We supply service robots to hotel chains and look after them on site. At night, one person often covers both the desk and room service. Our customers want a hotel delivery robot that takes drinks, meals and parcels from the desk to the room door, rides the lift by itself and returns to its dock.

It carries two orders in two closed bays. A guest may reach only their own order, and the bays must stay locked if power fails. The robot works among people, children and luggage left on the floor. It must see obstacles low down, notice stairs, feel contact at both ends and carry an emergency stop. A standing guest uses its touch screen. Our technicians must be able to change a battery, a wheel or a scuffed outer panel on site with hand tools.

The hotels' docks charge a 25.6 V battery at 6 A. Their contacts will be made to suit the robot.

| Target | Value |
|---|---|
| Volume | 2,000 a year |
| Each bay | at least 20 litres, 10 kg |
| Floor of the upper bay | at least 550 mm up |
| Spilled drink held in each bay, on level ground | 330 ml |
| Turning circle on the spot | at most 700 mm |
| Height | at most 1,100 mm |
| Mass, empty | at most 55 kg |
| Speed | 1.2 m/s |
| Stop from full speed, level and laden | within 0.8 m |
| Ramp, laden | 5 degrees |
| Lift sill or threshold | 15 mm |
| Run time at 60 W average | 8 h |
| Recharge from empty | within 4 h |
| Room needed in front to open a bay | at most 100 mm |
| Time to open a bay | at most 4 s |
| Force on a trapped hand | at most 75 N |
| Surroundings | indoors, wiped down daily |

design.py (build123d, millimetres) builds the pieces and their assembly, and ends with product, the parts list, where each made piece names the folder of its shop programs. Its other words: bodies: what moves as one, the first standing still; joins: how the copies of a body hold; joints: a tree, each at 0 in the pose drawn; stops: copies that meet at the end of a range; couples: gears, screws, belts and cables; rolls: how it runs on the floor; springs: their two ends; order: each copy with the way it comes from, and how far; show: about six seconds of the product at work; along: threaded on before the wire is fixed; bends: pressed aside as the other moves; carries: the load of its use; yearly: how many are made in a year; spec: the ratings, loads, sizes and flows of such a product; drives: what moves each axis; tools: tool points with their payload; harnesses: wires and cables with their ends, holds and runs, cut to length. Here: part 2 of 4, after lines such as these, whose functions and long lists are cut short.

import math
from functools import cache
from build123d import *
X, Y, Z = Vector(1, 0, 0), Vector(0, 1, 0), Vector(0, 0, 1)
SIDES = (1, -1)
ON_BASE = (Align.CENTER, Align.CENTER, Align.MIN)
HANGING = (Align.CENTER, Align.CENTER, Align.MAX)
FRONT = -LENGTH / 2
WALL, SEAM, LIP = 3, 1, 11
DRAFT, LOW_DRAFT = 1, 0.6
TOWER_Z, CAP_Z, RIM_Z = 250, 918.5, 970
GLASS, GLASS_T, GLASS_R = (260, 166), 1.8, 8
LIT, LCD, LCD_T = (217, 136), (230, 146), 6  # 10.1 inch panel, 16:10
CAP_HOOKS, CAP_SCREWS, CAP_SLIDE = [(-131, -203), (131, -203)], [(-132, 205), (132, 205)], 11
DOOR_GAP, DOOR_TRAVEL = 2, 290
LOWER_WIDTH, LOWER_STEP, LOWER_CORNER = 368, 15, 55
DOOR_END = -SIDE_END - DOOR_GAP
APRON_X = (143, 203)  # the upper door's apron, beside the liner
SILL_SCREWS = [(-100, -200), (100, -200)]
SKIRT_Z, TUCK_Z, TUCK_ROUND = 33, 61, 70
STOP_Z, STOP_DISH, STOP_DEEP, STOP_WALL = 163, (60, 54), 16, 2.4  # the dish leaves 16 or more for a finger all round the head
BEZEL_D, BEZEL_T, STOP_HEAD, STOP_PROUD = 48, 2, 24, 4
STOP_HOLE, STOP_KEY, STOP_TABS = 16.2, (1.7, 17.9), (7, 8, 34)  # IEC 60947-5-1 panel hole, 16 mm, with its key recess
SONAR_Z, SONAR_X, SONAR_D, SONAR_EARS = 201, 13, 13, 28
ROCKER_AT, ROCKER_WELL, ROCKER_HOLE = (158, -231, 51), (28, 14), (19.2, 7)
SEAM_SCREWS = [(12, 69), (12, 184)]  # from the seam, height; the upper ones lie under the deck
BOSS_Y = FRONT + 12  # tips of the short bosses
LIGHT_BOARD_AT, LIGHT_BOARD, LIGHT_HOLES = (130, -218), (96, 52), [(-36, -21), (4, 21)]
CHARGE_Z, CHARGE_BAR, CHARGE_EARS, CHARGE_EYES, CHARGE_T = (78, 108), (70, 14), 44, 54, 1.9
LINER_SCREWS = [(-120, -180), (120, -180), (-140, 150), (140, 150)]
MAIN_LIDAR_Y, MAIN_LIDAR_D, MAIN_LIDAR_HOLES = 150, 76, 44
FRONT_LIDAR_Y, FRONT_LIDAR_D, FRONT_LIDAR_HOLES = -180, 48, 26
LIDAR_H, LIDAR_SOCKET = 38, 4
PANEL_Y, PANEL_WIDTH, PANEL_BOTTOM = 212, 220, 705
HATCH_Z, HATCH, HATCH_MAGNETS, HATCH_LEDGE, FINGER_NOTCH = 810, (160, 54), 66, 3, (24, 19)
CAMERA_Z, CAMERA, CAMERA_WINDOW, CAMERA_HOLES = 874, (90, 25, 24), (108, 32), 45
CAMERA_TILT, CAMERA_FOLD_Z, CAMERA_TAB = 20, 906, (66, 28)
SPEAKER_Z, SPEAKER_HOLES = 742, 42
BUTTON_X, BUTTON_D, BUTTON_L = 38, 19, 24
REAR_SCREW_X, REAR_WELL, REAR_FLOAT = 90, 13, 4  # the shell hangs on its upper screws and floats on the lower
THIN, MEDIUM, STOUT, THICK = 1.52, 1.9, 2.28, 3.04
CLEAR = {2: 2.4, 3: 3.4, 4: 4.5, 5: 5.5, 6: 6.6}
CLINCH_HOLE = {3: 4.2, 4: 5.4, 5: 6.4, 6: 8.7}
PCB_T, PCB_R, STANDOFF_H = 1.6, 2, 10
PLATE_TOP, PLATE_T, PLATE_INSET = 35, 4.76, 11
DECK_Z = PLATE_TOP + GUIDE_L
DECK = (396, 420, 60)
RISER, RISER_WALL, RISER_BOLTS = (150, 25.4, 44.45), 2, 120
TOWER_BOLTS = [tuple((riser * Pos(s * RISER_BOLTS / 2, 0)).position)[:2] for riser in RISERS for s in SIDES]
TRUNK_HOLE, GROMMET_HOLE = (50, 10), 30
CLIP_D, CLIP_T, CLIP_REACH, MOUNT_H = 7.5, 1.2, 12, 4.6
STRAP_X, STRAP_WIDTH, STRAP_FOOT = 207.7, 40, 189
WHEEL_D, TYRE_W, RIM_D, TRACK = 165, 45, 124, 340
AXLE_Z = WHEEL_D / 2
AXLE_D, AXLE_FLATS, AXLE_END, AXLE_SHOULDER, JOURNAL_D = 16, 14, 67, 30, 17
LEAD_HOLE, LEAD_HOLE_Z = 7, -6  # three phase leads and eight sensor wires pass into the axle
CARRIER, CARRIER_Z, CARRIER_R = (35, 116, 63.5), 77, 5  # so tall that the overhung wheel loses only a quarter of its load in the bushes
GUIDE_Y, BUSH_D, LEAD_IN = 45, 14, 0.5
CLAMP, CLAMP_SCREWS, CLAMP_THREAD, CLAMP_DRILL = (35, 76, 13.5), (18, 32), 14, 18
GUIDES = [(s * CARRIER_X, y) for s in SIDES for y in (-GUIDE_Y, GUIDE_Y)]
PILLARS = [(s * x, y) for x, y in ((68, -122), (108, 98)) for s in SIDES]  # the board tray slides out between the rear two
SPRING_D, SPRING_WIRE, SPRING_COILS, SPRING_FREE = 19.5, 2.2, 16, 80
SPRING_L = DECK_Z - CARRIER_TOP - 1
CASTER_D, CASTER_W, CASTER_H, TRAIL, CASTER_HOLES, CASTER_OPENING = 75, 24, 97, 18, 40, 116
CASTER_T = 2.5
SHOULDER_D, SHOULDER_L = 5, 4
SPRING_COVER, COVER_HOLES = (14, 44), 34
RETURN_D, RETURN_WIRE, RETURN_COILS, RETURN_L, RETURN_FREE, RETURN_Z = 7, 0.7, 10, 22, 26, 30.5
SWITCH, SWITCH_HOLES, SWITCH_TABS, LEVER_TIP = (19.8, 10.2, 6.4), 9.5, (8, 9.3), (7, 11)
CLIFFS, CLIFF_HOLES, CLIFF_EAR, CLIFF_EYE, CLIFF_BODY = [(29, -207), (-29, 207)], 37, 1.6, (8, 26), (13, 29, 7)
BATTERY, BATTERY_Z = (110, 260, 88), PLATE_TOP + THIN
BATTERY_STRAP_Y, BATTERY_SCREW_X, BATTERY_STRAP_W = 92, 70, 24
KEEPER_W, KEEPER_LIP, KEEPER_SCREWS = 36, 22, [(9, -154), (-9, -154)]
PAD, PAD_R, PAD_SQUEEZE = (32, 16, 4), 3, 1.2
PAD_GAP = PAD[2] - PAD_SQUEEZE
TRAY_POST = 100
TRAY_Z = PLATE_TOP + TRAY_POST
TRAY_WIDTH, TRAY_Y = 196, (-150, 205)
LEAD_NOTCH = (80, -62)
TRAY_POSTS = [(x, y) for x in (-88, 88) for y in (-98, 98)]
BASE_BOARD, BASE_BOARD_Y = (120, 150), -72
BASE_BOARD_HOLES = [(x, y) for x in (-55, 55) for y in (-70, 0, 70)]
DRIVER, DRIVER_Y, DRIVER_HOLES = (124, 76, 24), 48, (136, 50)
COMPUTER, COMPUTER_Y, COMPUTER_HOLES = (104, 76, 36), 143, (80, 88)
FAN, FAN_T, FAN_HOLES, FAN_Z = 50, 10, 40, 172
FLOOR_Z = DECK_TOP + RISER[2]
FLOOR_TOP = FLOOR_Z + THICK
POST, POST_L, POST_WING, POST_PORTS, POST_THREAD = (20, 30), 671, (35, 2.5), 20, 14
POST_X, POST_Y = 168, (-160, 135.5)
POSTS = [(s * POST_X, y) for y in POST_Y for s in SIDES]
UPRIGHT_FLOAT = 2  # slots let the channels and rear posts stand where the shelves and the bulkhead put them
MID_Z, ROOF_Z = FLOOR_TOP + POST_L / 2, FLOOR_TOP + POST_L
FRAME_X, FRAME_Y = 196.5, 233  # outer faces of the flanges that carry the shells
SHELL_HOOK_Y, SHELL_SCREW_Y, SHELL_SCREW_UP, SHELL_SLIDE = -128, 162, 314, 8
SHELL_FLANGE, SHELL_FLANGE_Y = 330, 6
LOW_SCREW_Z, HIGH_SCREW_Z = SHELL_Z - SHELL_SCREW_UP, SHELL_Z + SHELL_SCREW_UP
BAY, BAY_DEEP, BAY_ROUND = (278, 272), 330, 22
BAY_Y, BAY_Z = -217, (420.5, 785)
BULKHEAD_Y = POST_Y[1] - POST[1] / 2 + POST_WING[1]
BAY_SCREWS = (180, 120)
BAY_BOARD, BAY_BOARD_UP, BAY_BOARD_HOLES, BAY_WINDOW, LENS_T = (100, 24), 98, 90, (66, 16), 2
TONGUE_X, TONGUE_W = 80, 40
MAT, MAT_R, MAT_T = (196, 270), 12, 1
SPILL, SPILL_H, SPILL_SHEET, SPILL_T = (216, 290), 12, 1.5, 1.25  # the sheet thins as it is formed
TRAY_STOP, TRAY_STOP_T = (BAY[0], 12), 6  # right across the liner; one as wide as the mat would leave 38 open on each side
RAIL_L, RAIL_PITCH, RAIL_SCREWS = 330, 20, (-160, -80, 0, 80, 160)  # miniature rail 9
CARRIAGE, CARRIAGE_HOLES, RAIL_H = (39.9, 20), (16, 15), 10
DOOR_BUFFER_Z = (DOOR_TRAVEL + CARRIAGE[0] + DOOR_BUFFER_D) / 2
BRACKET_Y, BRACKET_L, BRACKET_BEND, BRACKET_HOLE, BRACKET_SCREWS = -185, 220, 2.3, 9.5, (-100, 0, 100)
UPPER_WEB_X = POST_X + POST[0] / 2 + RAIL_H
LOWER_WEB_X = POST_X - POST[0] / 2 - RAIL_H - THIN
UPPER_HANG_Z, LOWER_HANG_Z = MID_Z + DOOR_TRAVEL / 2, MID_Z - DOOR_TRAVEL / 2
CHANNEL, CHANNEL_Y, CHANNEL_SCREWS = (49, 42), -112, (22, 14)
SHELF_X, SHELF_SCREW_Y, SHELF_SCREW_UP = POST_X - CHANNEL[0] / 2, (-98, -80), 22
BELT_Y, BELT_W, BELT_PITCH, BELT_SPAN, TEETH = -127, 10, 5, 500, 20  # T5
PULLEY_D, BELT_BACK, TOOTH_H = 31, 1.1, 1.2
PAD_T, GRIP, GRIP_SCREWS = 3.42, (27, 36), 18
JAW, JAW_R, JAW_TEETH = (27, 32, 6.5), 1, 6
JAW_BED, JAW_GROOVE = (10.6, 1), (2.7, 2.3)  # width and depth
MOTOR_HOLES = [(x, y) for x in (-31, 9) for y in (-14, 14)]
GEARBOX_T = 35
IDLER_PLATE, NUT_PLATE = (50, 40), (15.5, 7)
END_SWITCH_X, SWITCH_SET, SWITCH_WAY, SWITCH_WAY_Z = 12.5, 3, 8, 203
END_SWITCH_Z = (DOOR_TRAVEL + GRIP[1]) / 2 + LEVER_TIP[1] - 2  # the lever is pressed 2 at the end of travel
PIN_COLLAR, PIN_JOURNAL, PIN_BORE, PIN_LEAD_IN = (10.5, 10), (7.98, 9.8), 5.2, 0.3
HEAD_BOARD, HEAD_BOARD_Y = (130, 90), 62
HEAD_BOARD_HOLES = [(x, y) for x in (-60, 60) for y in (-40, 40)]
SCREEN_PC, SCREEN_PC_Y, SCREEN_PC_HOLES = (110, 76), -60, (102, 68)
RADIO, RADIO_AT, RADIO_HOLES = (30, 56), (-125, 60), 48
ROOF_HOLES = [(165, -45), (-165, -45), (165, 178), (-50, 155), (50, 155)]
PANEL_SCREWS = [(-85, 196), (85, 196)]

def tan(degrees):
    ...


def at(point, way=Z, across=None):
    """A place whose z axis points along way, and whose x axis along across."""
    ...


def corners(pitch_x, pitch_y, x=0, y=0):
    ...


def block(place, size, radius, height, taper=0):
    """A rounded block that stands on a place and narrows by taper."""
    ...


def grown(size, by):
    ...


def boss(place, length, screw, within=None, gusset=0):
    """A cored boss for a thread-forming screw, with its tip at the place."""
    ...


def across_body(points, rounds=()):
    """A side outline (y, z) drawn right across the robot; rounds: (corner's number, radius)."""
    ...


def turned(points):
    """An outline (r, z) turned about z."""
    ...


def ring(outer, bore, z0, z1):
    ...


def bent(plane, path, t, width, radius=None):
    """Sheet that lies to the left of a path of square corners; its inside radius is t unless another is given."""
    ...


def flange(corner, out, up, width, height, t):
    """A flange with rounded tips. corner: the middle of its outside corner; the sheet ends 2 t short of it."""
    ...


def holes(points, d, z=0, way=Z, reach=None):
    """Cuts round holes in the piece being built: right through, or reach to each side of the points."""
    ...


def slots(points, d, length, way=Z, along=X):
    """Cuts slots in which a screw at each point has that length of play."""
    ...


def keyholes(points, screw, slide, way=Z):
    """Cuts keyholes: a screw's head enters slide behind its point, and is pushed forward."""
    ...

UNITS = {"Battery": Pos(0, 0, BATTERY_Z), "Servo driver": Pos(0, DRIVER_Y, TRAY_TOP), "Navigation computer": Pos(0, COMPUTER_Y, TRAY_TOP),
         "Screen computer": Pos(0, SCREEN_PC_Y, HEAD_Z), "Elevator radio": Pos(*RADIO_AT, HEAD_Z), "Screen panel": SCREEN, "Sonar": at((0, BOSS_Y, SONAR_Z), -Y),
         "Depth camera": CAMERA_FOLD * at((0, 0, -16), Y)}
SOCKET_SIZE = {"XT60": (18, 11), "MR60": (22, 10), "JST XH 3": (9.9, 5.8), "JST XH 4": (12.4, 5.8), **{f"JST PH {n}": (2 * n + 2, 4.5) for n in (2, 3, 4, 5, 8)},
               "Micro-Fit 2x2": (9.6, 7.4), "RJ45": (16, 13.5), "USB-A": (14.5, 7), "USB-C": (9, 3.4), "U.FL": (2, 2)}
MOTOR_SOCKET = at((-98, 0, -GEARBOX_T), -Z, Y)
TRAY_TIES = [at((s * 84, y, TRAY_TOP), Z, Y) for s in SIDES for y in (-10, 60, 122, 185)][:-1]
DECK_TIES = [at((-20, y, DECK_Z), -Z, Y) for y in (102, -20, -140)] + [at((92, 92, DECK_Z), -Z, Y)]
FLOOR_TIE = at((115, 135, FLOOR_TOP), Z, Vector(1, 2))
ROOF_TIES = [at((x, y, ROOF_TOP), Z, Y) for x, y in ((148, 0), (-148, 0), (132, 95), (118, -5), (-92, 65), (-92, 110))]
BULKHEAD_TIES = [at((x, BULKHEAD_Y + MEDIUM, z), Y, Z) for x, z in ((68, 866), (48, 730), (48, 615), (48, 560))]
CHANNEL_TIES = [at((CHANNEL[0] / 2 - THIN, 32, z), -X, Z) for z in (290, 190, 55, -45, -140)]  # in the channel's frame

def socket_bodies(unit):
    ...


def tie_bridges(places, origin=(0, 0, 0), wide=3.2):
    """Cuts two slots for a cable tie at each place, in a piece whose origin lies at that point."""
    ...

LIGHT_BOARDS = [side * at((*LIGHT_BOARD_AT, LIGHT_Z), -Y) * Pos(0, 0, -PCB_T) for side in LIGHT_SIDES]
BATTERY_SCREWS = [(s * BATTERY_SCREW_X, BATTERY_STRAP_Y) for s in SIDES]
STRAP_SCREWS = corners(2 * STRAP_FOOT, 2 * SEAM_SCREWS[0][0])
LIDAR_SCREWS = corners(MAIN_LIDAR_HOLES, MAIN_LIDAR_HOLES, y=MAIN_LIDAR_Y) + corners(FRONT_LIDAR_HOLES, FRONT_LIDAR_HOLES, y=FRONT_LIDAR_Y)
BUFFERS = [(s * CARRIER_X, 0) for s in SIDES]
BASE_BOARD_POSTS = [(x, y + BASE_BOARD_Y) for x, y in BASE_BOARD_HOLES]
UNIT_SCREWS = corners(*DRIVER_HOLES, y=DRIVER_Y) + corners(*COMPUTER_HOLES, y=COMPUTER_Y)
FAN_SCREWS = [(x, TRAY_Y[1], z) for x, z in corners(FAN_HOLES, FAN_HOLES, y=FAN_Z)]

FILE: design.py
def make_axle_clamp():
    """It bears on the axle's flat, 1.5 clear of the carrier; its ends keep the lower bushes in."""
    with BuildPart() as clamp:
        with BuildSketch():
            RectangleRounded(*CLAMP[:2], CARRIER_R)
        extrude(amount=CLAMP[2])
        holes(corners(*CLAMP_SCREWS), CLEAR[6])
    return clamp.part


def make_wheel_spring():
    return ring(SPRING_D, SPRING_D - 2 * SPRING_WIRE, 0, SPRING_L)


def make_bumper_spring():
    return ring(RETURN_D, RETURN_D - 2 * RETURN_WIRE, 0, RETURN_L)


def make_spring_cover():
    """It lies over a bumper spring's window, 1 clear of the coils."""
    with BuildPart() as cover:
        add(block(Location(), SPRING_COVER, 3, THIN))
        holes([(0, s * COVER_HOLES / 2) for s in SIDES], CLEAR[3])
    return cover.part


def make_deck():
    with BuildPart() as deck:
        with BuildSketch():
            RectangleRounded(*DECK)
        extrude(amount=THICK)
        holes(GUIDES + PILLARS, CLEAR[6])
        holes(BUFFERS, CLEAR[6])
        holes(TOWER_BOLTS, CLINCH_HOLE[6])
        holes(LINER_SCREWS + STRAP_SCREWS, CLINCH_HOLE[4])
        holes(LIDAR_SCREWS, CLEAR[3])
        tie_bridges(DECK_TIES, Z * DECK_Z)
        holes([(0, MAIN_LIDAR_Y), (0, FRONT_LIDAR_Y)], 20)  # for the lidars' plugs
        holes([TRUNK_HOLE], GROMMET_HOLE)
    return deck.part


def make_shell_strap():
    """It hangs from the deck outside a wheel; both base shells are screwed to it."""
    with BuildPart() as strap:
        add(bent(Plane.XZ, [(0, TUCK_Z - DECK_Z), (0, 0), (STRAP_FOOT - STRAP_X - 9, 0)], THICK, STRAP_WIDTH))
        holes([(x - STRAP_X, y) for x, y in STRAP_SCREWS if x > 0], CLEAR[4])
        holes([(0, s * y, z - DECK_Z) for y, z in SEAM_SCREWS for s in SIDES], CLINCH_HOLE[4], way=X)
    return strap.part


def make_battery_tray():
    """The pack slides in from the front, between the sides and under the strap, against a pad."""
    end = BATTERY[1] / 2 + PAD_GAP + THIN
    with BuildPart() as tray:
        with BuildSketch():
            with Locations((0, end - 2 * THIN - BATTERY[1] / 2)):
                Rectangle(BATTERY[0], BATTERY[1])
            with Locations((0, BATTERY_STRAP_Y)):
                RectangleRounded(2 * BATTERY_SCREW_X + 18, BATTERY_STRAP_W, 3)
        extrude(amount=THIN)
        add(flange((0, end, 0), Y, Z, BATTERY[0], 24, THIN))
        add([flange((s * (BATTERY[0] / 2 + 2 * THIN), -20, 0), X * s, Z, 180, 14, THIN) for s in SIDES])
        holes(BATTERY_SCREWS, CLEAR[4])
    return tray.part


def make_battery_strap():
    span, high, end = BATTERY[0] / 2 + 1, BATTERY[2] + 1, BATTERY_SCREW_X + 9
    with BuildPart() as strap:
        add(bent(Plane.XZ, [(-end, 0), (-span, 0), (-span, high), (span, high), (span, 0), (end, 0)], THIN, BATTERY_STRAP_W))
        holes([(s * BATTERY_SCREW_X, 0) for s in SIDES], CLEAR[4])
    return strap.part


def make_battery_keeper():
    """It shuts the pack in at the front, and presses it down through a pad."""
    front, high = -BATTERY[1] / 2, THIN + BATTERY[2] + PAD_GAP
    with BuildPart() as keeper:
        add(bent(Plane.YZ, [(KEEPER_SCREWS[0][1] - 8, 0), (front, 0), (front, high), (front + KEEPER_LIP, high)], THICK, KEEPER_W))
        holes(KEEPER_SCREWS, CLEAR[4])
    return keeper.part


def make_battery_pad():
    return block(Location(), PAD[:2], PAD_R, PAD[2])


def make_board_tray():
    front, rear = TRAY_Y
    with BuildPart() as tray:
        with BuildSketch():
            with Locations((0, (front + rear) / 2 - STOUT)):
                RectangleRounded(TRAY_WIDTH, rear - front - 2 * STOUT, 10)
            with Locations(*[(s * (LEAD_NOTCH[0] + 16), LEAD_NOTCH[1]) for s in SIDES]):  # the wheel leads come up here
                RectangleRounded(40, 30, 6, mode=Mode.SUBTRACT)
            with Locations(*[(x, front) for x, _ in PILLARS[:2]]):  # open round the front pillars
                SlotCenterToCenter(2 * (PILLARS[0][1] - front), 14, rotation=90, mode=Mode.SUBTRACT)
        extrude(amount=STOUT)
        add(flange((0, rear, 0), Y, Z, FAN + 20, FAN_Z - TRAY_Z + 28, STOUT))
        holes([(0, 0, FAN_Z - TRAY_Z)], FAN - 5, way=Y)
        holes([(x, y, z - TRAY_Z) for x, y, z in FAN_SCREWS], CLINCH_HOLE[3], way=Y)
        holes(TRAY_POSTS, CLEAR[4])
        tie_bridges(TRAY_TIES, Z * TRAY_Z)
        holes(BASE_BOARD_POSTS + UNIT_SCREWS, CLINCH_HOLE[3])
    return tray.part


def make_charging_bar():
    """Its face is flush with the shell, behind the bumper's stroke; the feet lie on the shell's bosses at z = 0."""
    span, high, end = CHARGE_BAR[0] / 2 - CHARGE_T, BOSS_Y - FRONT - CHARGE_T, CHARGE_EYES + 4
    with BuildPart() as bar:
        add(bent(Plane.XZ, [(-end, -CHARGE_T), (-span, -CHARGE_T), (-span, high), (span, high), (span, -CHARGE_T), (end, -CHARGE_T)], CHARGE_T, CHARGE_BAR[1]))
        holes([(s * CHARGE_EARS, 0) for s in SIDES], CLEAR[3])
        holes([(s * CHARGE_EYES, 0) for s in SIDES], 2.2)  # solder eyes
    return bar.part


def make_riser():
    with BuildPart() as riser:
        with BuildSketch(Plane.YZ):
            with Locations((0, RISER[2] / 2)):
                RectangleRounded(*RISER[1:], 2 * RISER_WALL)
                RectangleRounded(*grown(RISER[1:], -RISER_WALL), RISER_WALL, mode=Mode.SUBTRACT)
        extrude(amount=RISER[0] / 2, both=True)
        holes([(s * RISER_BOLTS / 2, 0) for s in SIDES], CLEAR[6])
    return riser.part


# ---------------------------------------------------------------- tower

POST_SCREWS = [(x, y + s * POST_PORTS / 2) for x, y in POSTS for s in SIDES]
CHANNEL_FEET = [(s * POST_X + k * CHANNEL_SCREWS[0] / 2, CHANNEL_Y + CHANNEL_SCREWS[1]) for s in SIDES for k in SIDES]
ROOF_POSTS = [(x, y + HEAD_BOARD_Y) for x, y in HEAD_BOARD_HOLES] + corners(*SCREEN_PC_HOLES, y=SCREEN_PC_Y) \
    + [(RADIO_AT[0], RADIO_AT[1] + s * RADIO_HOLES / 2) for s in SIDES]
BAYS = [at((0, BAY_Y, z), Y, -X) for z in BAY_Z]
SHELVES = [Location((0, BAY_Y, z - BAY[1] / 2), (DRAFT, 0, 0)) for z in BAY_Z]  # they slope with the liners' floors
TRAY_STOPS = [shelf * Pos(0, (BAY_DEEP - SPILL[1] - TRAY_STOP[1]) / 2, WALL) for shelf in SHELVES]
SHELF_SCREWS = [(y, z - BAY[1] / 2 + SHELF_SCREW_UP) for z in BAY_Z for y in SHELF_SCREW_Y]
DRIVES = [at((s * POST_X, CHANNEL_Y, MID_Z + BELT_SPAN / 2), -Y, Z) for s in SIDES]  # right: upper door; left: lower door
IDLERS = [drive * Pos(-BELT_SPAN, 0) for drive in DRIVES]
BELT_OUT = CHANNEL_Y - BELT_Y
CAMERA_SCREWS = [UNITS["Depth camera"] * at((s * CAMERA_HOLES / 2, 0, -THIN), -Z) for s in SIDES]


def upright_holes():
    """The front posts, which carry the rails, are the datum."""
    holes(POST_SCREWS[:4], CLEAR[5])
    slots(POST_SCREWS[4:], CLEAR[5], UPRIGHT_FLOAT)
    slots(CHANNEL_FEET, CLEAR[4], UPRIGHT_FLOAT)


def make_floor_plate():
    high = LOW_SCREW_Z + 10 - FLOOR_Z
    with BuildPart() as floor:
        with BuildSketch():
            RectangleRounded(2 * FRAME_X - 4 * THICK, 2 * FRAME_Y - 4 * THICK, LOWER_CORNER)
        extrude(amount=THICK)
        holes(TOWER_BOLTS, CLEAR[6])
        holes(SILL_SCREWS, CLEAR[5])
        upright_holes()
        tie_bridges([FLOOR_TIE], Z * FLOOR_Z)
        holes([TRUNK_HOLE], GROMMET_HOLE)
        add([flange((s * FRAME_X, SHELL_FLANGE_Y, 0), X * s, Z, SHELL_FLANGE, high, THICK) for s in SIDES])
        add(flange((0, FRAME_Y, 0), Y, Z, PANEL_WIDTH, high, THICK))
        holes([(0, SHELL_SCREW_Y, high - 10)], CLEAR[4], way=X)
        keyholes([(0, SHELL_HOOK_Y, high - 10)], 3.5, SHELL_SLIDE, X)
        holes([(s * REAR_SCREW_X, 0, high - 10) for s in SIDES], CLINCH_HOLE[4], way=Y)
    return floor.part


def make_roof_plate():
    """Its underside lies on z = 0; the front flange closes the head off from the upper bay."""
    low, front, rear = HIGH_SCREW_Z - ROOF_Z, BAY_Y + 2 * STOUT, FRAME_Y - 5
    nose, side = APRON_X[0] - DOOR_GAP, FRAME_X - 2 * STOUT  # the upper door's apron passes beside the nose
    half = [(nose, front), (nose, DOOR_END + 1), (side, DOOR_END + 1), (side, rear)]
    with BuildPart() as roof:
        with BuildSketch() as plan:
            Polygon(*half, *[(-x, y) for x, y in half[::-1]], align=None)
            fillet(plan.vertices().group_by(Axis.Y)[-1], 45)
            fillet([v for v in plan.vertices() if v.Y < 0], 1.5)
        extrude(amount=STOUT)
        holes(CAP_SCREWS, CLEAR[5])
        keyholes(CAP_HOOKS, 4.8, CAP_SLIDE)
        upright_holes()
        holes(ROOF_HOLES, GROMMET_HOLE)
        tie_bridges(ROOF_TIES, Z * ROOF_Z)
        holes(ROOF_POSTS, CLINCH_HOLE[3])
        holes(PANEL_SCREWS, CLINCH_HOLE[4])
        add([flange((s * FRAME_X, SHELL_FLANGE_Y, STOUT), X * s, -Z, SHELL_FLANGE, STOUT + 10 - low, STOUT) for s in SIDES])
        add(flange((0, BAY_Y, 0), -Y, Z, BAY[0], 26, STOUT))
        holes([(0, SHELL_SCREW_Y, low)], CLEAR[4], way=X)
        keyholes([(0, SHELL_HOOK_Y, low)], 3.5, SHELL_SLIDE, X)
    return roof.part


def post_section():
    """A hollow extrusion with two screw ports, and wings that hide the rails."""
    with BuildSketch() as section:
        Rectangle(*POST)
        with Locations((0, (POST_WING[1] - POST[1]) / 2)):
            Rectangle(*POST_WING)
        with Locations(*[(s * POST[0] / 2, POST[1] / 2) for s in SIDES]):
            Rectangle(9, 12, mode=Mode.SUBTRACT)
        fillet(section.vertices(), 1)
        RectangleRounded(POST[0] - 9, POST_PORTS - 10, 1.5, mode=Mode.SUBTRACT)
        with Locations((0, POST_PORTS / 2), (0, -POST_PORTS / 2)):
            Circle(4.2 / 2, mode=Mode.SUBTRACT)
    return section.sketch


def make_tower_post():
    with BuildPart() as post:
        extrude(post_section(), amount=POST_L / 2, both=True)
        holes([(0, y, z) for y, z in corners(POST_PORTS, POST_L)], 5, reach=POST_THREAD)
        holes([(0, 0, z) for z in RAIL_SCREWS], 3, way=X)
        holes([(0, 0, s * DOOR_BUFFER_Z) for s in SIDES], 4, way=X)
    return post.part


def make_drive_channel():
    """Its web's front face lies on y = 0 and its middle on z = 0."""
    half, top = CHANNEL[0] / 2, BELT_SPAN / 2
    with BuildPart() as channel:
        add(bent(Plane.XY, [(-half, CHANNEL[1]), (-half, 0), (half, 0), (half, CHANNEL[1])], THIN, POST_L - 12))
        with Locations((0, THIN / 2)):
            Box(CHANNEL[0] - 4 * THIN, THIN, POST_L - 4 * THIN)
        add([flange((0, 0, s * POST_L / 2), Z * s, Y, CHANNEL[0] - 4 * THIN, CHANNEL_SCREWS[1] + 10, THIN) for s in SIDES])
        holes([(s * CHANNEL_SCREWS[0] / 2, CHANNEL_SCREWS[1]) for s in SIDES], CLINCH_HOLE[4])
        holes([(0, y - CHANNEL_Y, z - MID_Z) for y, z in SHELF_SCREWS], CLINCH_HOLE[4], way=X)
        holes([(0, 0, top)], 14, way=Y)
        holes([(END_SWITCH_X, 0, s * SWITCH_WAY_Z) for s in SIDES], SWITCH_WAY, way=Y)
        tie_bridges(CHANNEL_TIES)
        holes([(y, 0, top + x) for x, y in MOTOR_HOLES], CLEAR[4], way=Y)
        with BuildSketch(Plane.XZ):
            with Locations((0, -top)):  # the idler slides here to tension the belt
                SlotCenterToCenter(10, CLEAR[5], rotation=90)
            with Locations(*corners(SWITCH_HOLES, 2 * END_SWITCH_Z, END_SWITCH_X)):  # the end switches are set here
                SlotCenterToCenter(SWITCH_SET, CLEAR[2], rotation=90)
        extrude(amount=-THIN, mode=Mode.SUBTRACT)
    return channel.part


def make_door_bracket():
    """Its web lies on x = 0 and its flange on y = 0; the ear reaches back to the belt."""
    rail, belt = POST_Y[0] - BRACKET_Y, BELT_Y - BRACKET_Y
    back, half, ear = belt + GRIP[0] / 2, BRACKET_L / 2, GRIP[1] / 2 - 2
    with BuildPart() as bracket:
        add(bent(Plane.XY, [(0, back), (0, 0), (BRACKET_HOLE + 6, 0)], THIN, BRACKET_L, BRACKET_BEND))
        add(across_body([(-1, -half), (14, -half), (rail + 14, -2 * ear), (rail + 14, -ear), (back, -ear), (back, ear), (rail + 14, ear), (rail + 14, 2 * ear),
                         (14, half), (-1, half)], [(k, 2) for k in range(1, 9)]), mode=Mode.INTERSECT)
        holes([(BRACKET_HOLE, 0, z) for z in BRACKET_SCREWS], CLEAR[5], way=Y)
        holes([(0, y, z) for y, z in corners(*CARRIAGE_HOLES[::-1], rail)] + [(0, belt + s * GRIP_SCREWS / 2, 0) for s in SIDES], CLEAR[3], way=X)
    return bracket.part


def make_belt_pad():
    """It backs the belt and trips the end switches."""
    with BuildPart() as pad:
        add(block(Location(), GRIP, 1, PAD_T))
        holes([(s * GRIP_SCREWS / 2, 0) for s in SIDES], CLEAR[3])
    return pad.part


def make_belt_clamp():
    """Its face, on z = 0, is screwed tight to the pad; the belt lies in its bed, with six T5 teeth in the grooves."""
    with BuildPart() as clamp:
        with BuildSketch():
            RectangleRounded(*JAW[:2], JAW_R)
        extrude(amount=-JAW[2])
        Box(JAW_BED[0], JAW[1], JAW_BED[1], align=HANGING, mode=Mode.SUBTRACT)
        with GridLocations(1, BELT_PITCH, 1, JAW_TEETH):
            Box(JAW[0], *JAW_GROOVE, align=HANGING, mode=Mode.SUBTRACT)
        holes([(s * GRIP_SCREWS / 2, 0) for s in SIDES], 3)
    return clamp.part


def make_idler_plate():
    """It slides inside the channel, backs the web and carries the idler's nut."""
    with BuildPart() as plate:
        add(block(Location(), IDLER_PLATE, 3, THICK))
        holes([(0, 0)], CLINCH_HOLE[5])
    return plate.part


def make_nut_plate():
    with BuildPart() as plate:
        add(block(Location(), NUT_PLATE, 1.5, STOUT))
        holes([(s * SWITCH_HOLES / 2, 0) for s in SIDES], 2)
    return plate.part


def make_idler_pin():
    with BuildPart() as pin:
        Cylinder(PIN_COLLAR[0] / 2, PIN_COLLAR[1], align=ON_BASE)
        Cylinder(PIN_JOURNAL[0] / 2, PIN_COLLAR[1] + PIN_JOURNAL[1], align=ON_BASE)  # seat of two 688 bearings
        chamfer(pin.edges().group_by(Axis.Z)[-1], PIN_LEAD_IN)
        holes([(0, 0)], PIN_BORE)
    return pin.part


def shelf_pan(bay, front, rear):
    """A pan between the drive channels; its top lies on z = 0 and the liner's mouth at y = 0."""
    start = CHANNEL_Y - BAY_Y
    with BuildPart() as pan:
        with Locations((0, (front + rear) / 2)):
            Box(2 * SHELF_X - 4 * MEDIUM, rear - front, MEDIUM, align=HANGING)
        add([flange((s * SHELF_X, (start + rear) / 2 - 25, -MEDIUM), X * s, Z, rear - start + 40, SHELF_SCREW_UP + 10, MEDIUM) for s in SIDES])
        holes([tuple((SHELVES[bay].inverse() * Pos(0, y, z)).position) for y, z in SHELF_SCREWS[2 * bay:2 * bay + 2]], CLEAR[4], way=X)
    return pan.part


def make_lower_shelf():
    leg = SHELVES[0].position.Z + BAY_DEEP * tan(DRAFT) - FLOOR_TOP
    with BuildPart() as shelf:
        add(shelf_pan(0, 50, BAY_DEEP - 2 * MEDIUM))
        holes([(x, y - BAY_Y) for x, y in TOWER_BOLTS], 14)  # the tower is unbolted through these
        add(flange((0, BAY_DEEP, 0), Y, -Z, 130, leg - 0.02, MEDIUM))  # it stands on the floor plate
    return shelf.part


def make_middle_plate():
    rear = BULKHEAD_Y - BAY_Y - 1
    with BuildPart() as plate:
        add(shelf_pan(1, 2 * MEDIUM, rear))
        add(flange((0, 0, 0), -Y, -Z, 2 * SHELF_X - 4 * MEDIUM, BAY_Z[1] - BAY_Z[0] - BAY[1] - SEAM, MEDIUM))  # closes the front between the bays
        add([block(Pos(s * TONGUE_X, rear, -MEDIUM), (TONGUE_W, 16), 4, MEDIUM) for s in SIDES])  # tongues, borne by the bulkhead
    return plate.part


def make_bulkhead():
    """Its front face lies on y = 0 and the posts' middle on z = 0."""
    half, tongue_z = POST_X - POST[0] / 2, (SHELVES[1] * Pos(0, BULKHEAD_Y - BAY_Y, -MEDIUM)).position.Z - MID_Z
    with BuildPart() as bulkhead:
        add(bent(Plane.XY.offset(32), [(-half, 24), (-half, 0), (half, 0), (half, 24)], MEDIUM, 570))
        holes([(0, POST_Y[1] - BULKHEAD_Y, s * DOOR_BUFFER_Z) for s in SIDES], CLEAR[4], way=X)
        holes([(x, 0, z) for bay in BAY_Z for x, z in corners(*BAY_SCREWS, y=bay - MID_Z)], CLEAR[4], way=Y)
        with BuildSketch(Plane.XZ):
            with Locations(*[(0, bay - MID_Z + BAY_BOARD_UP) for bay in BAY_Z]):
                RectangleRounded(*grown(BAY_BOARD, 4), 4)
            with Locations(*[(0, bay - MID_Z) for bay in BAY_Z]):
                RectangleRounded(*grown(BAY_SCREWS, -16), 12)
            with Locations(*[(s * TONGUE_X, tongue_z + 1.25) for s in SIDES]):
                Rectangle(TONGUE_W + 1, 2.5)
        extrude(amount=-MEDIUM, mode=Mode.SUBTRACT)
        tie_bridges(BULKHEAD_TIES, (0, BULKHEAD_Y, MID_Z))
    return bulkhead.part


def bay_body(inset=0):
    with BuildPart() as body:
        add(block(Location(), grown(BAY, -inset), BAY_ROUND - inset, BAY_DEEP - inset, DRAFT))
        fillet(body.edges().group_by(Axis.Z)[-1], 12 - inset)
    return body.part


def make_bay_liner():
    """Its mouth lies on z = 0."""
    tip = BULKHEAD_Y - BAY_Y
    with BuildPart() as liner:
        add(bay_body())
        add(bay_body(WALL), mode=Mode.SUBTRACT)
        add(block(Pos(0, BAY_BOARD_UP, BAY_DEEP - WALL), BAY_WINDOW, 4, WALL), mode=Mode.SUBTRACT)
        add([boss(Pos(x, y, tip), tip - BAY_DEEP, 3.5) for x, y in corners(*BAY_SCREWS)])
        add([boss(Pos(s * BAY_BOARD_HOLES / 2, BAY_BOARD_UP, tip - 1), tip - 1 - BAY_DEEP, 2.9) for s in SIDES])
    return liner.part


def make_bay_lens():
    return block(Location(), grown(BAY_WINDOW, 5), 6, LENS_T)


def make_camera_window():
    return block(Location(), grown(CAMERA_WINDOW, 3), 9, LENS_T)


def spill_body(inset=0):
    """The tray upside down, as it is formed over its tool, with 3 to trim off."""
    with BuildPart() as body:
        add(block(Pos(0, 0, -3), grown(SPILL, -inset), 20 - inset, SPILL_H + 3 - inset, 10))
        fillet(body.edges().group_by(Axis.Z)[-1], 5 - inset)
    return body.part


def make_spill_tray():
    with BuildPart() as tray:
        add(spill_body())
        add(spill_body(SPILL_T), mode=Mode.SUBTRACT)
        split(bisect_by=Plane.XY)
    return tray.part


def make_tray_mat():
    """It keeps the spill tray from sliding when the robot brakes."""
    return block(Location(), MAT, MAT_R, MAT_T)


def make_tray_stop():
    """A dam across the liner's floor, bonded into its round corners; the spill tray has to be lifted over it."""
    with BuildPart() as stop:
        Box(*TRAY_STOP, 2 * TRAY_STOP_T)
        add(TRAY_STOPS[0].inverse() * BAYS[0] * bay_body(WALL + 0.05), mode=Mode.INTERSECT)
    return stop.part


def camera_tab():
    """The tab that is lanced from the service panel and bent inward; its fold lies at the origin."""
    down, back = Vector(0, -CAMERA_TAB[1]).rotate(Axis.Z, -CAMERA_TILT), Vector(-THIN, 0).rotate(Axis.Z, -CAMERA_TILT)
    inside = (-THIN, THIN * tan(CAMERA_TILT / 2))
    with BuildPart() as tab:
        with BuildSketch(Plane.YZ) as section:
            Polygon((0, 0), (0, 6), (-THIN, 6), inside, down + back, down, align=None)
            fillet(section.vertices().sort_by_distance((0, 0))[0], 2 * THIN)
            fillet(section.vertices().sort_by_distance(inside)[0], THIN)
        extrude(amount=CAMERA_TAB[0] / 2, both=True)
    return tab.part


def make_service_panel():
    """Its rear face lies on y = 0 and the roof on z = 0."""
    with BuildPart() as panel:
        add(bent(Plane.YZ, [(0, PANEL_BOTTOM - ROOF_Z), (0, 0), (-26, 0)], THIN, PANEL_WIDTH))
        fillet(panel.edges().filter_by(Axis.Y).group_by(Axis.Z)[0], 30)
        holes([(x, y - PANEL_Y) for x, y in PANEL_SCREWS], CLEAR[4])
        add(block(at((0, 0, CAMERA_FOLD_Z - ROOF_Z - 16), -Y), (CAMERA[0] + 6, CAMERA_TAB[1] + 12), 3, THIN), mode=Mode.SUBTRACT)
        add(Pos(0, 0, CAMERA_FOLD_Z - ROOF_Z) * camera_tab())
        holes([tuple(screw.position - (0, PANEL_Y, ROOF_Z)) for screw in CAMERA_SCREWS], CLEAR[3], way=CAMERA_SCREWS[0].z_axis.direction, reach=2 * THIN)
        add(block(Pos(0, -PANEL_Y, -ROOF_Z) * UNITS["Depth camera"], (18, 11), 3, -THIN), mode=Mode.SUBTRACT)  # for the camera's plug
        for points, d in (([(s * REAR_SCREW_X, HIGH_SCREW_Z) for s in SIDES], CLINCH_HOLE[4]),
                          ([(k * BUTTON_X, HATCH_Z) for k in (-1, 0, 1)], BUTTON_D + 0.2),
                          (corners(SPEAKER_HOLES, SPEAKER_HOLES, y=SPEAKER_Z), CLINCH_HOLE[3]), ([(0, SPEAKER_Z)], 48)):
            holes([(x, 0, z - ROOF_Z) for x, z in points], d, way=Y)
    return panel.part


def bare_board(size, mounts):
    with BuildPart() as board:
        add(block(Location(), size, PCB_R, PCB_T))
        holes(mounts, 3.2)
    return board.part


def make_base_board():
    return bare_board(BASE_BOARD, BASE_BOARD_HOLES)


def make_head_board():
    return bare_board(HEAD_BOARD, HEAD_BOARD_HOLES)


def make_light_board():
    return bare_board(LIGHT_BOARD, LIGHT_HOLES)


def make_bay_board():
    return bare_board(BAY_BOARD, [(s * BAY_BOARD_HOLES / 2, 0) for s in SIDES])


# ---------------------------------------------------------------- hub servo, bought; z points outward from the tyre's middle

def make_hub_axle():
    with BuildPart() as axle:
        add(turned([(4.5, -AXLE_END), (AXLE_D / 2 - 0.02, -AXLE_END), (AXLE_D / 2 - 0.02, -AXLE_SHOULDER), (JOURNAL_D / 2, -AXLE_SHOULDER), (JOURNAL_D / 2, -10),
                    (10.5, -10), (10.5, 9), (JOURNAL_D / 2, 9), (JOURNAL_D / 2, 18.5), (0, 18.5), (0, -2), (4.5, -2)]))
        with Locations(*[(0, s * (AXLE_FLATS + 4) / 2, -AXLE_SHOULDER) for s in SIDES]):
            Box(AXLE_D, 4, AXLE_END, align=HANGING, mode=Mode.SUBTRACT)
        holes([(10, 0, LEAD_HOLE_Z)], LEAD_HOLE, way=X, reach=10)
    return axle.part


def make_hub_stator():
    with BuildPart() as stator:
        with BuildSketch():
            Circle(36)
            with PolarLocations(44, 27):
                Rectangle(18, 4)
            with PolarLocations(53, 27):
                Rectangle(2.4, 9.5)
            Circle(30, mode=Mode.SUBTRACT)
        extrude(amount=10, both=True)
        add(ring(62, 21, -2, 3))
    return stator.part


def make_hub_winding():
    with BuildPart() as winding:
        add(ring(102, 73, -14, 14))
        fillet(winding.edges().filter_by(GeomType.CIRCLE), 3)
        with PolarLocations(44, 27):
            Box(20, 4, 20, mode=Mode.SUBTRACT)
    return winding.part


def make_hub_sensor_board():
    return ring(60, 36, -3.6, -2)


def make_hub_encoder_ring():
    return ring(52, 42, -12, -5)


def make_hub_magnets():
    with BuildPart() as magnets:
        add(ring(116, 110, -10, 10))
        with PolarLocations(55, 30):
            Box(4, 1, 20, mode=Mode.SUBTRACT)
    return magnets.part


def make_hub_drum():
    return turned([(58, -18), (RIM_D / 2, -18), (RIM_D / 2, 21), (30, 23), (0, 23), (0, 20), (15, 20), (15, 19), (17.5, 19), (17.5, 9), (21, 9), (21, 18), (58, 17)])


def make_hub_cover():
    return turned([(RIM_D / 2, -18), (21, -18), (21, -10), (17.5, -10), (17.5, -20), (15, -20), (15, -27.5), (21, -27.5), (25, -22), (RIM_D / 2, -21.5)])


def make_hub_seal():
    lip = JOURNAL_D / 2 - 0.3
    return turned([(15, -27.5), (15, -20.5), (13, -20.5), (13, -25.5), (10.8, -25.5), (10.4, -21.5), (lip + 0.8, -21.5), (lip, -22.5), (lip + 1, -27.5)])


def make_tyre():
    with BuildPart() as tyre:
        add(ring(WHEEL_D, RIM_D, -TYRE_W / 2, TYRE_W / 2))
        fillet(tyre.edges().filter_by(GeomType.CIRCLE).group_by(SortBy.RADIUS)[-1], 7)
        add([ring(WHEEL_D + 2, WHEEL_D - 4, z - 1, z + 1) for z in (-12, -4.5, 4.5, 12)], mode=Mode.SUBTRACT)
    return tyre.part


# ---------------------------------------------------------------- caster, bought; its plate's top lies on z = 0

def make_caster_plate():
    with BuildPart() as plate:
        add(block(Pos(0, 0, -CASTER_T), (52, 52), 5, CASTER_T))
        add(turned([(0, -CASTER_T), (18, -CASTER_T), (18, -9), (5, -9), (5, -16.2), (8, -16.2), (7, -18), (0, -18)]))
        holes(corners(CASTER_HOLES, CASTER_HOLES), CLEAR[5])
    return plate.part

def make_caster_fork():
    axle, half = CASTER_D / 2 - CASTER_H, CASTER_W / 2 + 2
    with BuildPart() as fork:
        add(bent(Plane.XZ, [(-half, axle - 9), (-half, -16), (half, -16), (half, axle - 9)], 2.5, 80))
        add(across_body([(-19, -13), (-19, -22), (TRAIL - 5, axle - 9), (TRAIL + 10, axle - 9), (19, -22), (19, -13)], [(2, 7), (3, 7)]), mode=Mode.INTERSECT)
        add(ring(38, 8, -13.5, -9.1))
        holes([(0, 0)], 10.2)
        with Locations(at((0, TRAIL, axle), X)):
            Cylinder(4, 2 * half + 9)
    return fork.part


def make_caster_wheel():
    with BuildPart() as wheel:
        add(ring(CASTER_D, CASTER_D - 17, -CASTER_W / 2, CASTER_W / 2))
        fillet(wheel.edges().filter_by(GeomType.CIRCLE).group_by(SortBy.RADIUS)[-1], 5)
        add([ring(CASTER_D - 15, 16, -6, 6), ring(20, 8.1, -CASTER_W / 2 - 1.8, CASTER_W / 2 + 1.8)])
    return wheel.part


# ---------------------------------------------------------------- door drive, bought

def rail_bar(length, play=0):
    w, waist, h = 4.5 + play, 3.7 + play, 6.5 + play
    half = [(w, 0), (w, 2.9), (waist, 3.8), (waist, 4.4), (w, 5.2), (w, h)]
    with BuildPart() as bar:
        with BuildSketch(Plane.YZ):
            Polygon(*half, *[(-y, z) for y, z in half[::-1]], align=None)
        extrude(amount=length / 2, both=True)
    return bar.part


def make_door_rail():
    with BuildPart() as rail:
        add(rail_bar(RAIL_L - 1))
        with Locations((0, 0, 6.5)), GridLocations(RAIL_PITCH, 1, RAIL_L // RAIL_PITCH + 1, 1):
            CounterBoreHole(1.75, 3, 3.5)
    return rail.part


def make_door_carriage():
    with BuildPart() as carriage:
        with Locations((0, 0, RAIL_H)):
            Box(*CARRIAGE, RAIL_H - 2, align=HANGING)
        add(rail_bar(RAIL_L, 0.05), mode=Mode.SUBTRACT)
        holes(corners(*CARRIAGE_HOLES), 3, RAIL_H, reach=3)
    return carriage.part


def make_door_motor():
    with BuildPart() as motor:
        add(block(Pos(-11, 0, -GEARBOX_T), (58, 40), 3, GEARBOX_T))
        Cylinder(6.5, 1, align=ON_BASE)
        add(at((-40, 0, -GEARBOX_T / 2), -X) * turned([(0, 0), (15.5, 0), (15.5, 52), (14, 52), (14, 64), (0, 64)]))  # can and encoder cap
        with Locations(MOTOR_SOCKET):  # JST PH
            Box(16, 6, 10, align=HANGING)
        holes([(0, 0)], 8.1)
        holes(MOTOR_HOLES, 4, reach=6)
    return motor.part


def make_door_motor_shaft():
    with BuildPart() as shaft:
        add(turned([(0, -GEARBOX_T), (4, -GEARBOX_T), (4, 14.6), (3.6, 15), (0, 15)]))
        with Locations((7, 0, 9)):
            Box(8, 8, 12, mode=Mode.SUBTRACT)
    return shaft.part


def toothed_wheel():
    """Twenty T5 teeth between flanges, centred on z = 0."""
    r = PULLEY_D / 2
    with BuildPart() as wheel:
        with BuildSketch():
            Circle(r)
            with PolarLocations(r, TEETH):
                Polygon((0.3, 1.7), (-1.95, 0.9), (-1.95, -0.9), (0.3, -1.7), align=None, mode=Mode.SUBTRACT)
        extrude(amount=6, both=True)
        with Locations((0, 0, 6.75), (0, 0, -6.75)):
            Cylinder(18, 1.5)
    return wheel.part


def make_door_pulley():
    with BuildPart() as pulley:
        add(toothed_wheel())
        Cylinder(11.5, 13.5, align=HANGING)
        holes([(0, 0)], 8)
        holes([(12, 0, -10.5)], 4, way=X, reach=12)
    return pulley.part


def make_door_idler():
    with BuildPart() as idler:
        add(toothed_wheel())
        add(turned([(0, -8), (7, -8), (7, -5), (8, -5), (8, 7), (8.5, 7.5), (0, 7.5)]), mode=Mode.SUBTRACT)
    return idler.part


def belt_point(run, height):
    """The point that lies run along the pitch line from the pulley's side, and height above the land."""
    wrap, r = TEETH * BELT_PITCH / 2, PULLEY_D / 2 + height
    back, run = divmod(run % (2 * BELT_SPAN + 2 * wrap), BELT_SPAN + wrap)
    turn = max(run - BELT_SPAN, 0) / wrap * math.pi
    x, y = -min(run, BELT_SPAN) - r * math.sin(turn), r * math.cos(turn)
    return (-BELT_SPAN - x, -y) if back else (x, y)


def make_door_belt():
    tooth = [(-1.3, 0.05), (-0.85, -TOOTH_H), (0.85, -TOOTH_H), (1.3, 0.05)]
    with BuildPart() as belt:
        with BuildSketch():
            with Locations((-BELT_SPAN / 2, 0)):
                SlotCenterToCenter(BELT_SPAN, PULLEY_D + 2 * BELT_BACK)
            Polygon(*[belt_point(k * BELT_PITCH + u, h) for k in range(2 * BELT_SPAN // BELT_PITCH + TEETH) for u, h in tooth], align=None, mode=Mode.SUBTRACT)
        extrude(amount=BELT_W / 2, both=True)
    return belt.part


def make_microswitch():
    with BuildPart() as switch:
        with Locations((0, 2.2)):
            Box(*SWITCH, align=ON_BASE)
        with Locations(*[(x, 3.2 - SWITCH_TABS[1], SWITCH[2] / 2) for x in (-SWITCH_TABS[0], 0.8, SWITCH_TABS[0])]):  # solder tabs
            Box(0.5, 6.4, 3.2)
        holes([(s * SWITCH_HOLES / 2, 0) for s in SIDES], 2.35)
    return switch.part


def make_switch_lever(pressed=0):
    x, y = LEVER_TIP[0], LEVER_TIP[1] - pressed
    with BuildPart() as lever:
        with BuildSketch(Plane.XY.offset(SWITCH[2] / 2)):
            Polygon((-9.6, 7.3), (-8, 7.3), (x, y - 0.3), (x, y), (-8, 7.6), (-9.6, 7.6), align=None)
        extrude(amount=1.8, both=True)
    return lever.part


# ---------------------------------------------------------------- electric units, bought

def make_screen_glass():
    with BuildPart() as glass:
        with BuildSketch():
            RectangleRounded(*GLASS, GLASS_R)
            Rectangle(*LIT, mode=Mode.SUBTRACT)
        extrude(amount=-GLASS_T)
    return glass.part


def make_screen_panel():
    with BuildPart() as panel:
        Box(*LIT, GLASS_T, align=HANGING)
        with Locations((0, 0, -GLASS_T)):
            Box(*LCD, LCD_T, align=HANGING)
        with Locations((0, 50, -GLASS_T - LCD_T)):  # its controller
            Box(40, 24, 9, align=HANGING)
        add(socket_bodies("Screen panel"))
    return panel.part


def make_stop_body():
    with BuildPart() as body:
        add(turned([(0, -1), (6.7, -1), (6.7, 5), (10, 5), (10, 0), (8, 0), (8, -9.5), (7.4, -9.5), (7.4, -28), (0, -28)]))
        Box(STOP_KEY[0] - 0.2, STOP_KEY[1] - STOP_HOLE / 2 - 0.3, 4, align=(Align.CENTER, Align.MIN, Align.MAX))  # key
        with Locations(*[(x, y, -STOP_TABS[2]) for x, y in corners(*STOP_TABS[:2])]):  # solder tabs
            Box(2.8, 0.5, 6, align=ON_BASE)
    return body.part


def make_stop_head():
    r, top = STOP_HEAD / 2, STOP_DEEP - BEZEL_T + STOP_PROUD
    with BuildPart() as head:
        add(turned([(0, 4), (6.55, 4), (6.55, 9.5), (r, 9.5), (r, top), (0, top)]))
        fillet(head.edges().filter_by(GeomType.CIRCLE).group_by(Axis.Z)[-1], 2.5)
    return head.part


def make_sonar():
    with BuildPart() as sonar:
        add(block(Pos(0, 2, -PCB_T), (2 * SONAR_EARS + 10, 17), 2, PCB_T))
        with Locations((SONAR_X, 0), (-SONAR_X, 0)):
            Cylinder(SONAR_D / 2 - 0.2, BOSS_Y - FRONT, align=ON_BASE)
        add(socket_bodies("Sonar"))
        holes([(s * SONAR_EARS, 0) for s in SIDES], 3.2)
    return sonar.part


def make_cliff_sensor():
    """Its ears lie on z = 0, and its eye looks down through the bottom plate."""
    with BuildPart() as sensor:
        with BuildSketch():
            SlotCenterToCenter(CLIFF_HOLES, 7.5, rotation=90)
        extrude(amount=CLIFF_EAR)
        add([block(Location(), CLIFF_BODY[:2], 1, CLIFF_BODY[2]), block(Location(), CLIFF_EYE, 2, -4), *socket_bodies("Cliff sensor")])
        holes([(0, s * CLIFF_HOLES / 2) for s in SIDES], 3.2)
        holes([(0, s * 8) for s in SIDES], 6, -4, reach=0.5)  # lenses
    return sensor.part


def make_main_switch():
    with BuildPart() as switch:
        add(block(Location(), (23, 10), 1, 1.5))
        with BuildSketch(Plane.XZ):
            Polygon((-8, 1), (8, 1), (8, 2), (0, 2.4), (-8, 4.5), align=None)
        extrude(amount=3, both=True)
        Box(*grown(ROCKER_HOLE, -0.1), 12, align=HANGING)
        with BuildSketch(Plane.XZ):  # its catches
            Polygon((-10, -2.05), (-9, -8), (9, -8), (10, -2.05), align=None)
        extrude(amount=2, both=True)
        with Locations((-3.5, 0, -12), (3.5, 0, -12)):
            Box(0.6, 3.6, 5, align=HANGING)
    return switch.part


def make_lidar(d, pitch):
    with BuildPart() as lidar:
        add(turned([(0, 0), (d / 2, 0), (d / 2, 20), (d / 2 - 3, 22), (d / 2 - 4, LIDAR_H - 2), (d / 2 - 6, LIDAR_H), (0, LIDAR_H)]))
        Box(*SOCKET_SIZE["JST PH 4"], LIDAR_SOCKET, align=HANGING)
        holes(corners(pitch, pitch), 3, reach=7)
    return lidar.part


def make_battery():
    with BuildPart() as battery:
        Box(*BATTERY, align=ON_BASE)
        fillet(battery.edges(), 3)
        add(socket_bodies("Battery"))
    return battery.part


def make_servo_driver():
    with BuildPart() as driver:
        add(block(Location(), (DRIVER_HOLES[0] + 10, DRIVER[1]), 3, 3))
        add(block(Location(), DRIVER[:2], 3, DRIVER[2]))
        add(socket_bodies("Servo driver"))
        holes(corners(*DRIVER_HOLES), CLEAR[3])
    return driver.part


def make_navigation_computer():
    with BuildPart() as computer:
        add(block(Location(), (COMPUTER[0], COMPUTER_HOLES[1] + 10), 3, 3))
        add(block(Location(), COMPUTER[:2], 3, COMPUTER[2]))
        with Locations((0, 0, COMPUTER[2])), GridLocations(8, 1, 12, 1):  # cooling fins
            Box(5, 2 * COMPUTER[1], 10, align=HANGING, mode=Mode.SUBTRACT)
        add(socket_bodies("Navigation computer"))
        holes(corners(*COMPUTER_HOLES), CLEAR[3])
    return computer.part


def make_fan_frame():
    with BuildPart() as frame:
        add(block(Location(), (FAN, FAN), 4, FAN_T))
        holes([(0, 0)], FAN - 3)
        Cylinder(12.5, 2, align=ON_BASE)
        Cylinder(1.5, FAN_T - 2, align=ON_BASE)
        with PolarLocations(18, 3, 90):
            Box(12.5, 3.8, 2, align=ON_BASE)
        holes(corners(FAN_HOLES, FAN_HOLES), CLEAR[3])
    return frame.part


def make_fan_rotor():
    with BuildPart() as rotor:
        add(ring(25, 3.1, 2.2, FAN_T - 0.5))
        with PolarLocations(17, 7), Locations(Location((0, 0, 6), (35, 0, 0))):
            Box(11, 10, 0.8)
    return rotor.part


def make_module(unit, size, mounts, shield):
    with BuildPart() as module:
        add(bare_board(size, mounts))
        add(block(Pos(0, 0, PCB_T), shield[:2], 1, shield[2]))
        add(socket_bodies(unit))
    return module.part


def make_depth_camera():
    with BuildPart() as camera:
        add(block(Location(), CAMERA[:2], 10, CAMERA[2]))
        holes([(x, 0) for x in (-30, -8, 20, 32)], 8, CAMERA[2], reach=1)
        holes([(s * CAMERA_HOLES / 2, 0) for s in SIDES], 3, reach=6)
    return camera.part


def make_speaker():
    with BuildPart() as speaker:
        add(block(Location(), (52, 52), 5, 0.8))
        add(turned([(0, 0), (23, 0), (17, -18), (20, -18), (20, -32), (0, -32)]))
        add(turned([(0, 1), (21, 1), (8, -12), (0, -9)]), mode=Mode.SUBTRACT)
        with Locations((-3, 19, -14), (3, 19, -14)):  # tabs 2.8 x 0.5
            Box(2.8, 8, 0.5)
        holes(corners(SPEAKER_HOLES, SPEAKER_HOLES), CLEAR[3])
    return speaker.part


def panel_barrel():
    r = BUTTON_D / 2
    return turned([(0, 2), (r + 0.7, 2), (r + 1.5, 1.2), (r + 1.5, 0), (r, 0), (r, -16), (r - 1, -16), (r - 1, -BUTTON_L), (0, -BUTTON_L)])


def make_push_button():
    with BuildPart() as button:
        add(panel_barrel())
        Cylinder(7.25, 2.3, align=ON_BASE)
        with Locations((-4.75, 0, -BUTTON_L), (4.75, 0, -BUTTON_L)):
            Box(0.5, 2.8, 7, align=HANGING)
    return button.part


def make_debug_port():
    with BuildPart() as port:
        add(panel_barrel())
        add(block(Pos(0, 0, -4.5), (8.4, 2.6), 1.2, 7), mode=Mode.SUBTRACT)  # USB-C mouth
    return port.part


# ---------------------------------------------------------------- standard parts

def make_screw(standard, d, length):
    head, high = {"ISO7380": (min(1.9 * d, 10.5), 0.55 * d), "ISO4762": (1.5 * d + (1 if d > 2 else 0.8), d), "TAPPING": (1.89 * d, 0.83 * d)}[standard]
    tip = (0.1 * d, 0.8 * d) if standard == "TAPPING" else (0.38 * d, 0.12 * d)
    crown = [(head / 2, 0.9 * high), (0.45 * head, high)] if standard == "ISO4762" else [(head / 2, 0.2 * high), (0.42 * head, 0.6 * high), (0.26 * head, high)]
    with BuildPart() as screw:
        add(turned([(0, -length), (tip[0], -length), (d / 2, tip[1] - length), (d / 2, 0), (head / 2, 0), *crown, (0, high)]))
        with BuildSketch(Plane.XY.offset(high)):
            RegularPolygon(0.35 * d, 6)
        extrude(amount=-0.55 * high, mode=Mode.SUBTRACT)
    return screw.part


def make_hexagon(flats, high, bore):
    with BuildPart() as nut:
        with BuildSketch():
            RegularPolygon(flats / 2, 6, major_radius=False)
            Circle(bore / 2, mode=Mode.SUBTRACT)
        extrude(amount=high)
    return nut.part


def make_hexagon_screw():
    with BuildPart() as screw:
        add(make_hexagon(8, 3.5, 4))
        add(turned([(0, -30), (1.9, -30), (2.5, -29.4), (2.5, 3.5), (0, 3.5)]))
    return screw.part


def make_tray_standoff():
    with BuildPart() as standoff:
        add(make_hexagon(7, TRAY_POST, 4))
        add(turned([(0, -6), (2, -6), (2, TRAY_POST - 12), (0, TRAY_POST - 12)]))
    return standoff.part


def make_clinch_nut(d, body, high):
    r = CLINCH_HOLE[d] / 2
    return turned([(d / 2, -0.9), (r, -0.9), (r, 0), (body / 2, 0), (body / 2, high), (d / 2, high)])


def make_buffer(d, high, thread, stud):
    return turned([(0, -stud), (thread / 2, -stud), (thread / 2, 0), (d / 2, 0), (d / 2, high - 1), (d / 2 - 1, high), (0, high)])


def make_bush():
    r = BUSH_D / 2 + 0.025  # 0.05 tight in its seat; the spring stands on the flange
    return turned([(6, -11), (r - 0.4, -11), (r, -10.2), (r, 0), (10, 0), (10, 1), (6, 1)])


def make_shoulder_screw():
    with BuildPart() as screw:
        add(turned([(0, -6), (2, -6), (2, 0), (SHOULDER_D / 2, 0), (SHOULDER_D / 2, SHOULDER_L), (4.5, SHOULDER_L), (4.5, SHOULDER_L + 4), (0, SHOULDER_L + 4)]))
        with BuildSketch(Plane.XY.offset(SHOULDER_L + 4)):
            RegularPolygon(1.5, 6, major_radius=False)
        extrude(amount=-2.5, mode=Mode.SUBTRACT)
    return screw.part


def make_grommet(hole, t, wall=3):
    r, bore, lip, rim = hole / 2, hole / 2 - wall, 0.4 * wall, 0.7 * wall
    return turned([(bore, -rim / 2), (bore + lip, -rim), (r, -rim), (r + lip, -rim / 4), (r + lip, 0), (r, 0), (r, t), (r + wall, t), (r + wall, t + rim),
                   (bore + lip, t + rim), (bore, t + rim / 2)])


def make_tie_mount():
    with BuildPart() as mount:
        add(block(Location(), (19, 19), 2, 1.4))
        Box(10, 6, MOUNT_H, align=ON_BASE)
        with Locations((0, 0, 1.4)):
            Box(5.5, 6, 2, align=ON_BASE, mode=Mode.SUBTRACT)
    return mount.part


def make_cable_clip():
    """A P-clip, shut; its screw stands at the origin."""
    with BuildPart() as clip:
        with BuildSketch(Plane.XZ):
            Polygon((-CLIP_REACH, 0), (5, 0), (5, 2 * CLIP_T), (-CLIP_REACH, 2 * CLIP_T), align=None)
            with Locations((-CLIP_REACH, CLIP_D / 2 + CLIP_T)):
                Circle(CLIP_D / 2 + CLIP_T)
                Circle(CLIP_D / 2, mode=Mode.SUBTRACT)
        extrude(amount=5, both=True)
        holes([(0, 0)], CLEAR[4])
    return clip.part


# ---------------------------------------------------------------- places

ENDS = [Location(), Rot(0, 0, 180)]  # front and rear
HUBS = [at((s * TRACK / 2, 0, AXLE_Z), X * s) for s in SIDES]
RAILS = [at((s * (POST_X + k * POST[0] / 2), POST_Y[0], MID_Z), X * s * k, Z) for k in SIDES for s in SIDES]  # upper door's, then lower door's
CARRIAGES = [rail * Pos(s * DOOR_TRAVEL / 2, 0) for rail, s in zip(RAILS, (1, 1, -1, -1))]
BRACKETS = [Location((s * x, BRACKET_Y, z), (0, 90 - 90 * s, 0)) for x, z in ((UPPER_WEB_X, UPPER_HANG_Z), (LOWER_WEB_X, LOWER_HANG_Z)) for s in SIDES]
GRIPS = [at((s * POST_X + POST[0] / 2 + RAIL_H, BELT_Y, MID_Z + s * DOOR_TRAVEL / 2), -X) for s in SIDES]
END_SWITCHES = [at((s * POST_X + END_SWITCH_X, CHANNEL_Y - SWITCH[2] / 2, MID_Z + k * END_SWITCH_Z), Y * k) * Pos(0, 0, -SWITCH[2] / 2)
                for s, k in ((1, -1), (-1, 1), (1, 1), (-1, -1))]  # both open ends, then both shut ends
CHANNELS = [Pos(s * POST_X, CHANNEL_Y, MID_Z) for s in SIDES]
CLIPS = [at((POST_X + POST[0] / 2, POST_Y[1], MID_Z - s * DOOR_BUFFER_Z), X, -Y) for s in SIDES]
STOP = at((0, FRONT + STOP_DEEP - BEZEL_T, STOP_Z), -Y)
CLIFF_SENSORS = [end * Pos(*CLIFFS[0], PLATE_TOP) for end in ENDS]
# With a door shut its pulley's set screw faces the side shell; slackened, it frees the door from a dead motor
PULLEYS = [drive * Rot(0, 0, -90 * s) for drive, s in zip(DRIVES, SIDES)]
BAY_BOARDS = [bay * at((0, BAY_BOARD_UP, BULKHEAD_Y - BAY_Y - 1 + PCB_T), -Z, -X) for bay in BAYS]
ALL_LIGHT_BOARDS = [end * board for end in ENDS for board in LIGHT_BOARDS]
BATTERY_PADS = [at((0, BATTERY[1] / 2 - PAD_SQUEEZE, BATTERY_Z + 13), Y), Pos(0, 12 - BATTERY[1] / 2, BATTERY_Z + BATTERY[2] - PAD_SQUEEZE)]
FAN_PLACE = at((0, TRAY_Y[1], FAN_Z), Y)
ANTENNAS = [at((x, y, RIM_Z - WALL), -Z) for x, y in ((187, -110), (-187, -110), (-187, 90))]


def over(points, z, way=Z):
    return [at((x, y, z), way) for x, y in points]


def on_panel(points, y=PANEL_Y, way=Y):
    return [at((x, y, z), way) for x, z in points]


def side_screws(y, play=0):
    return [at((s * (FRAME_X - t - play), y, z), -X * s) for s in SIDES for z, t in ((LOW_SCREW_Z, THICK), (HIGH_SCREW_Z, STOUT))]
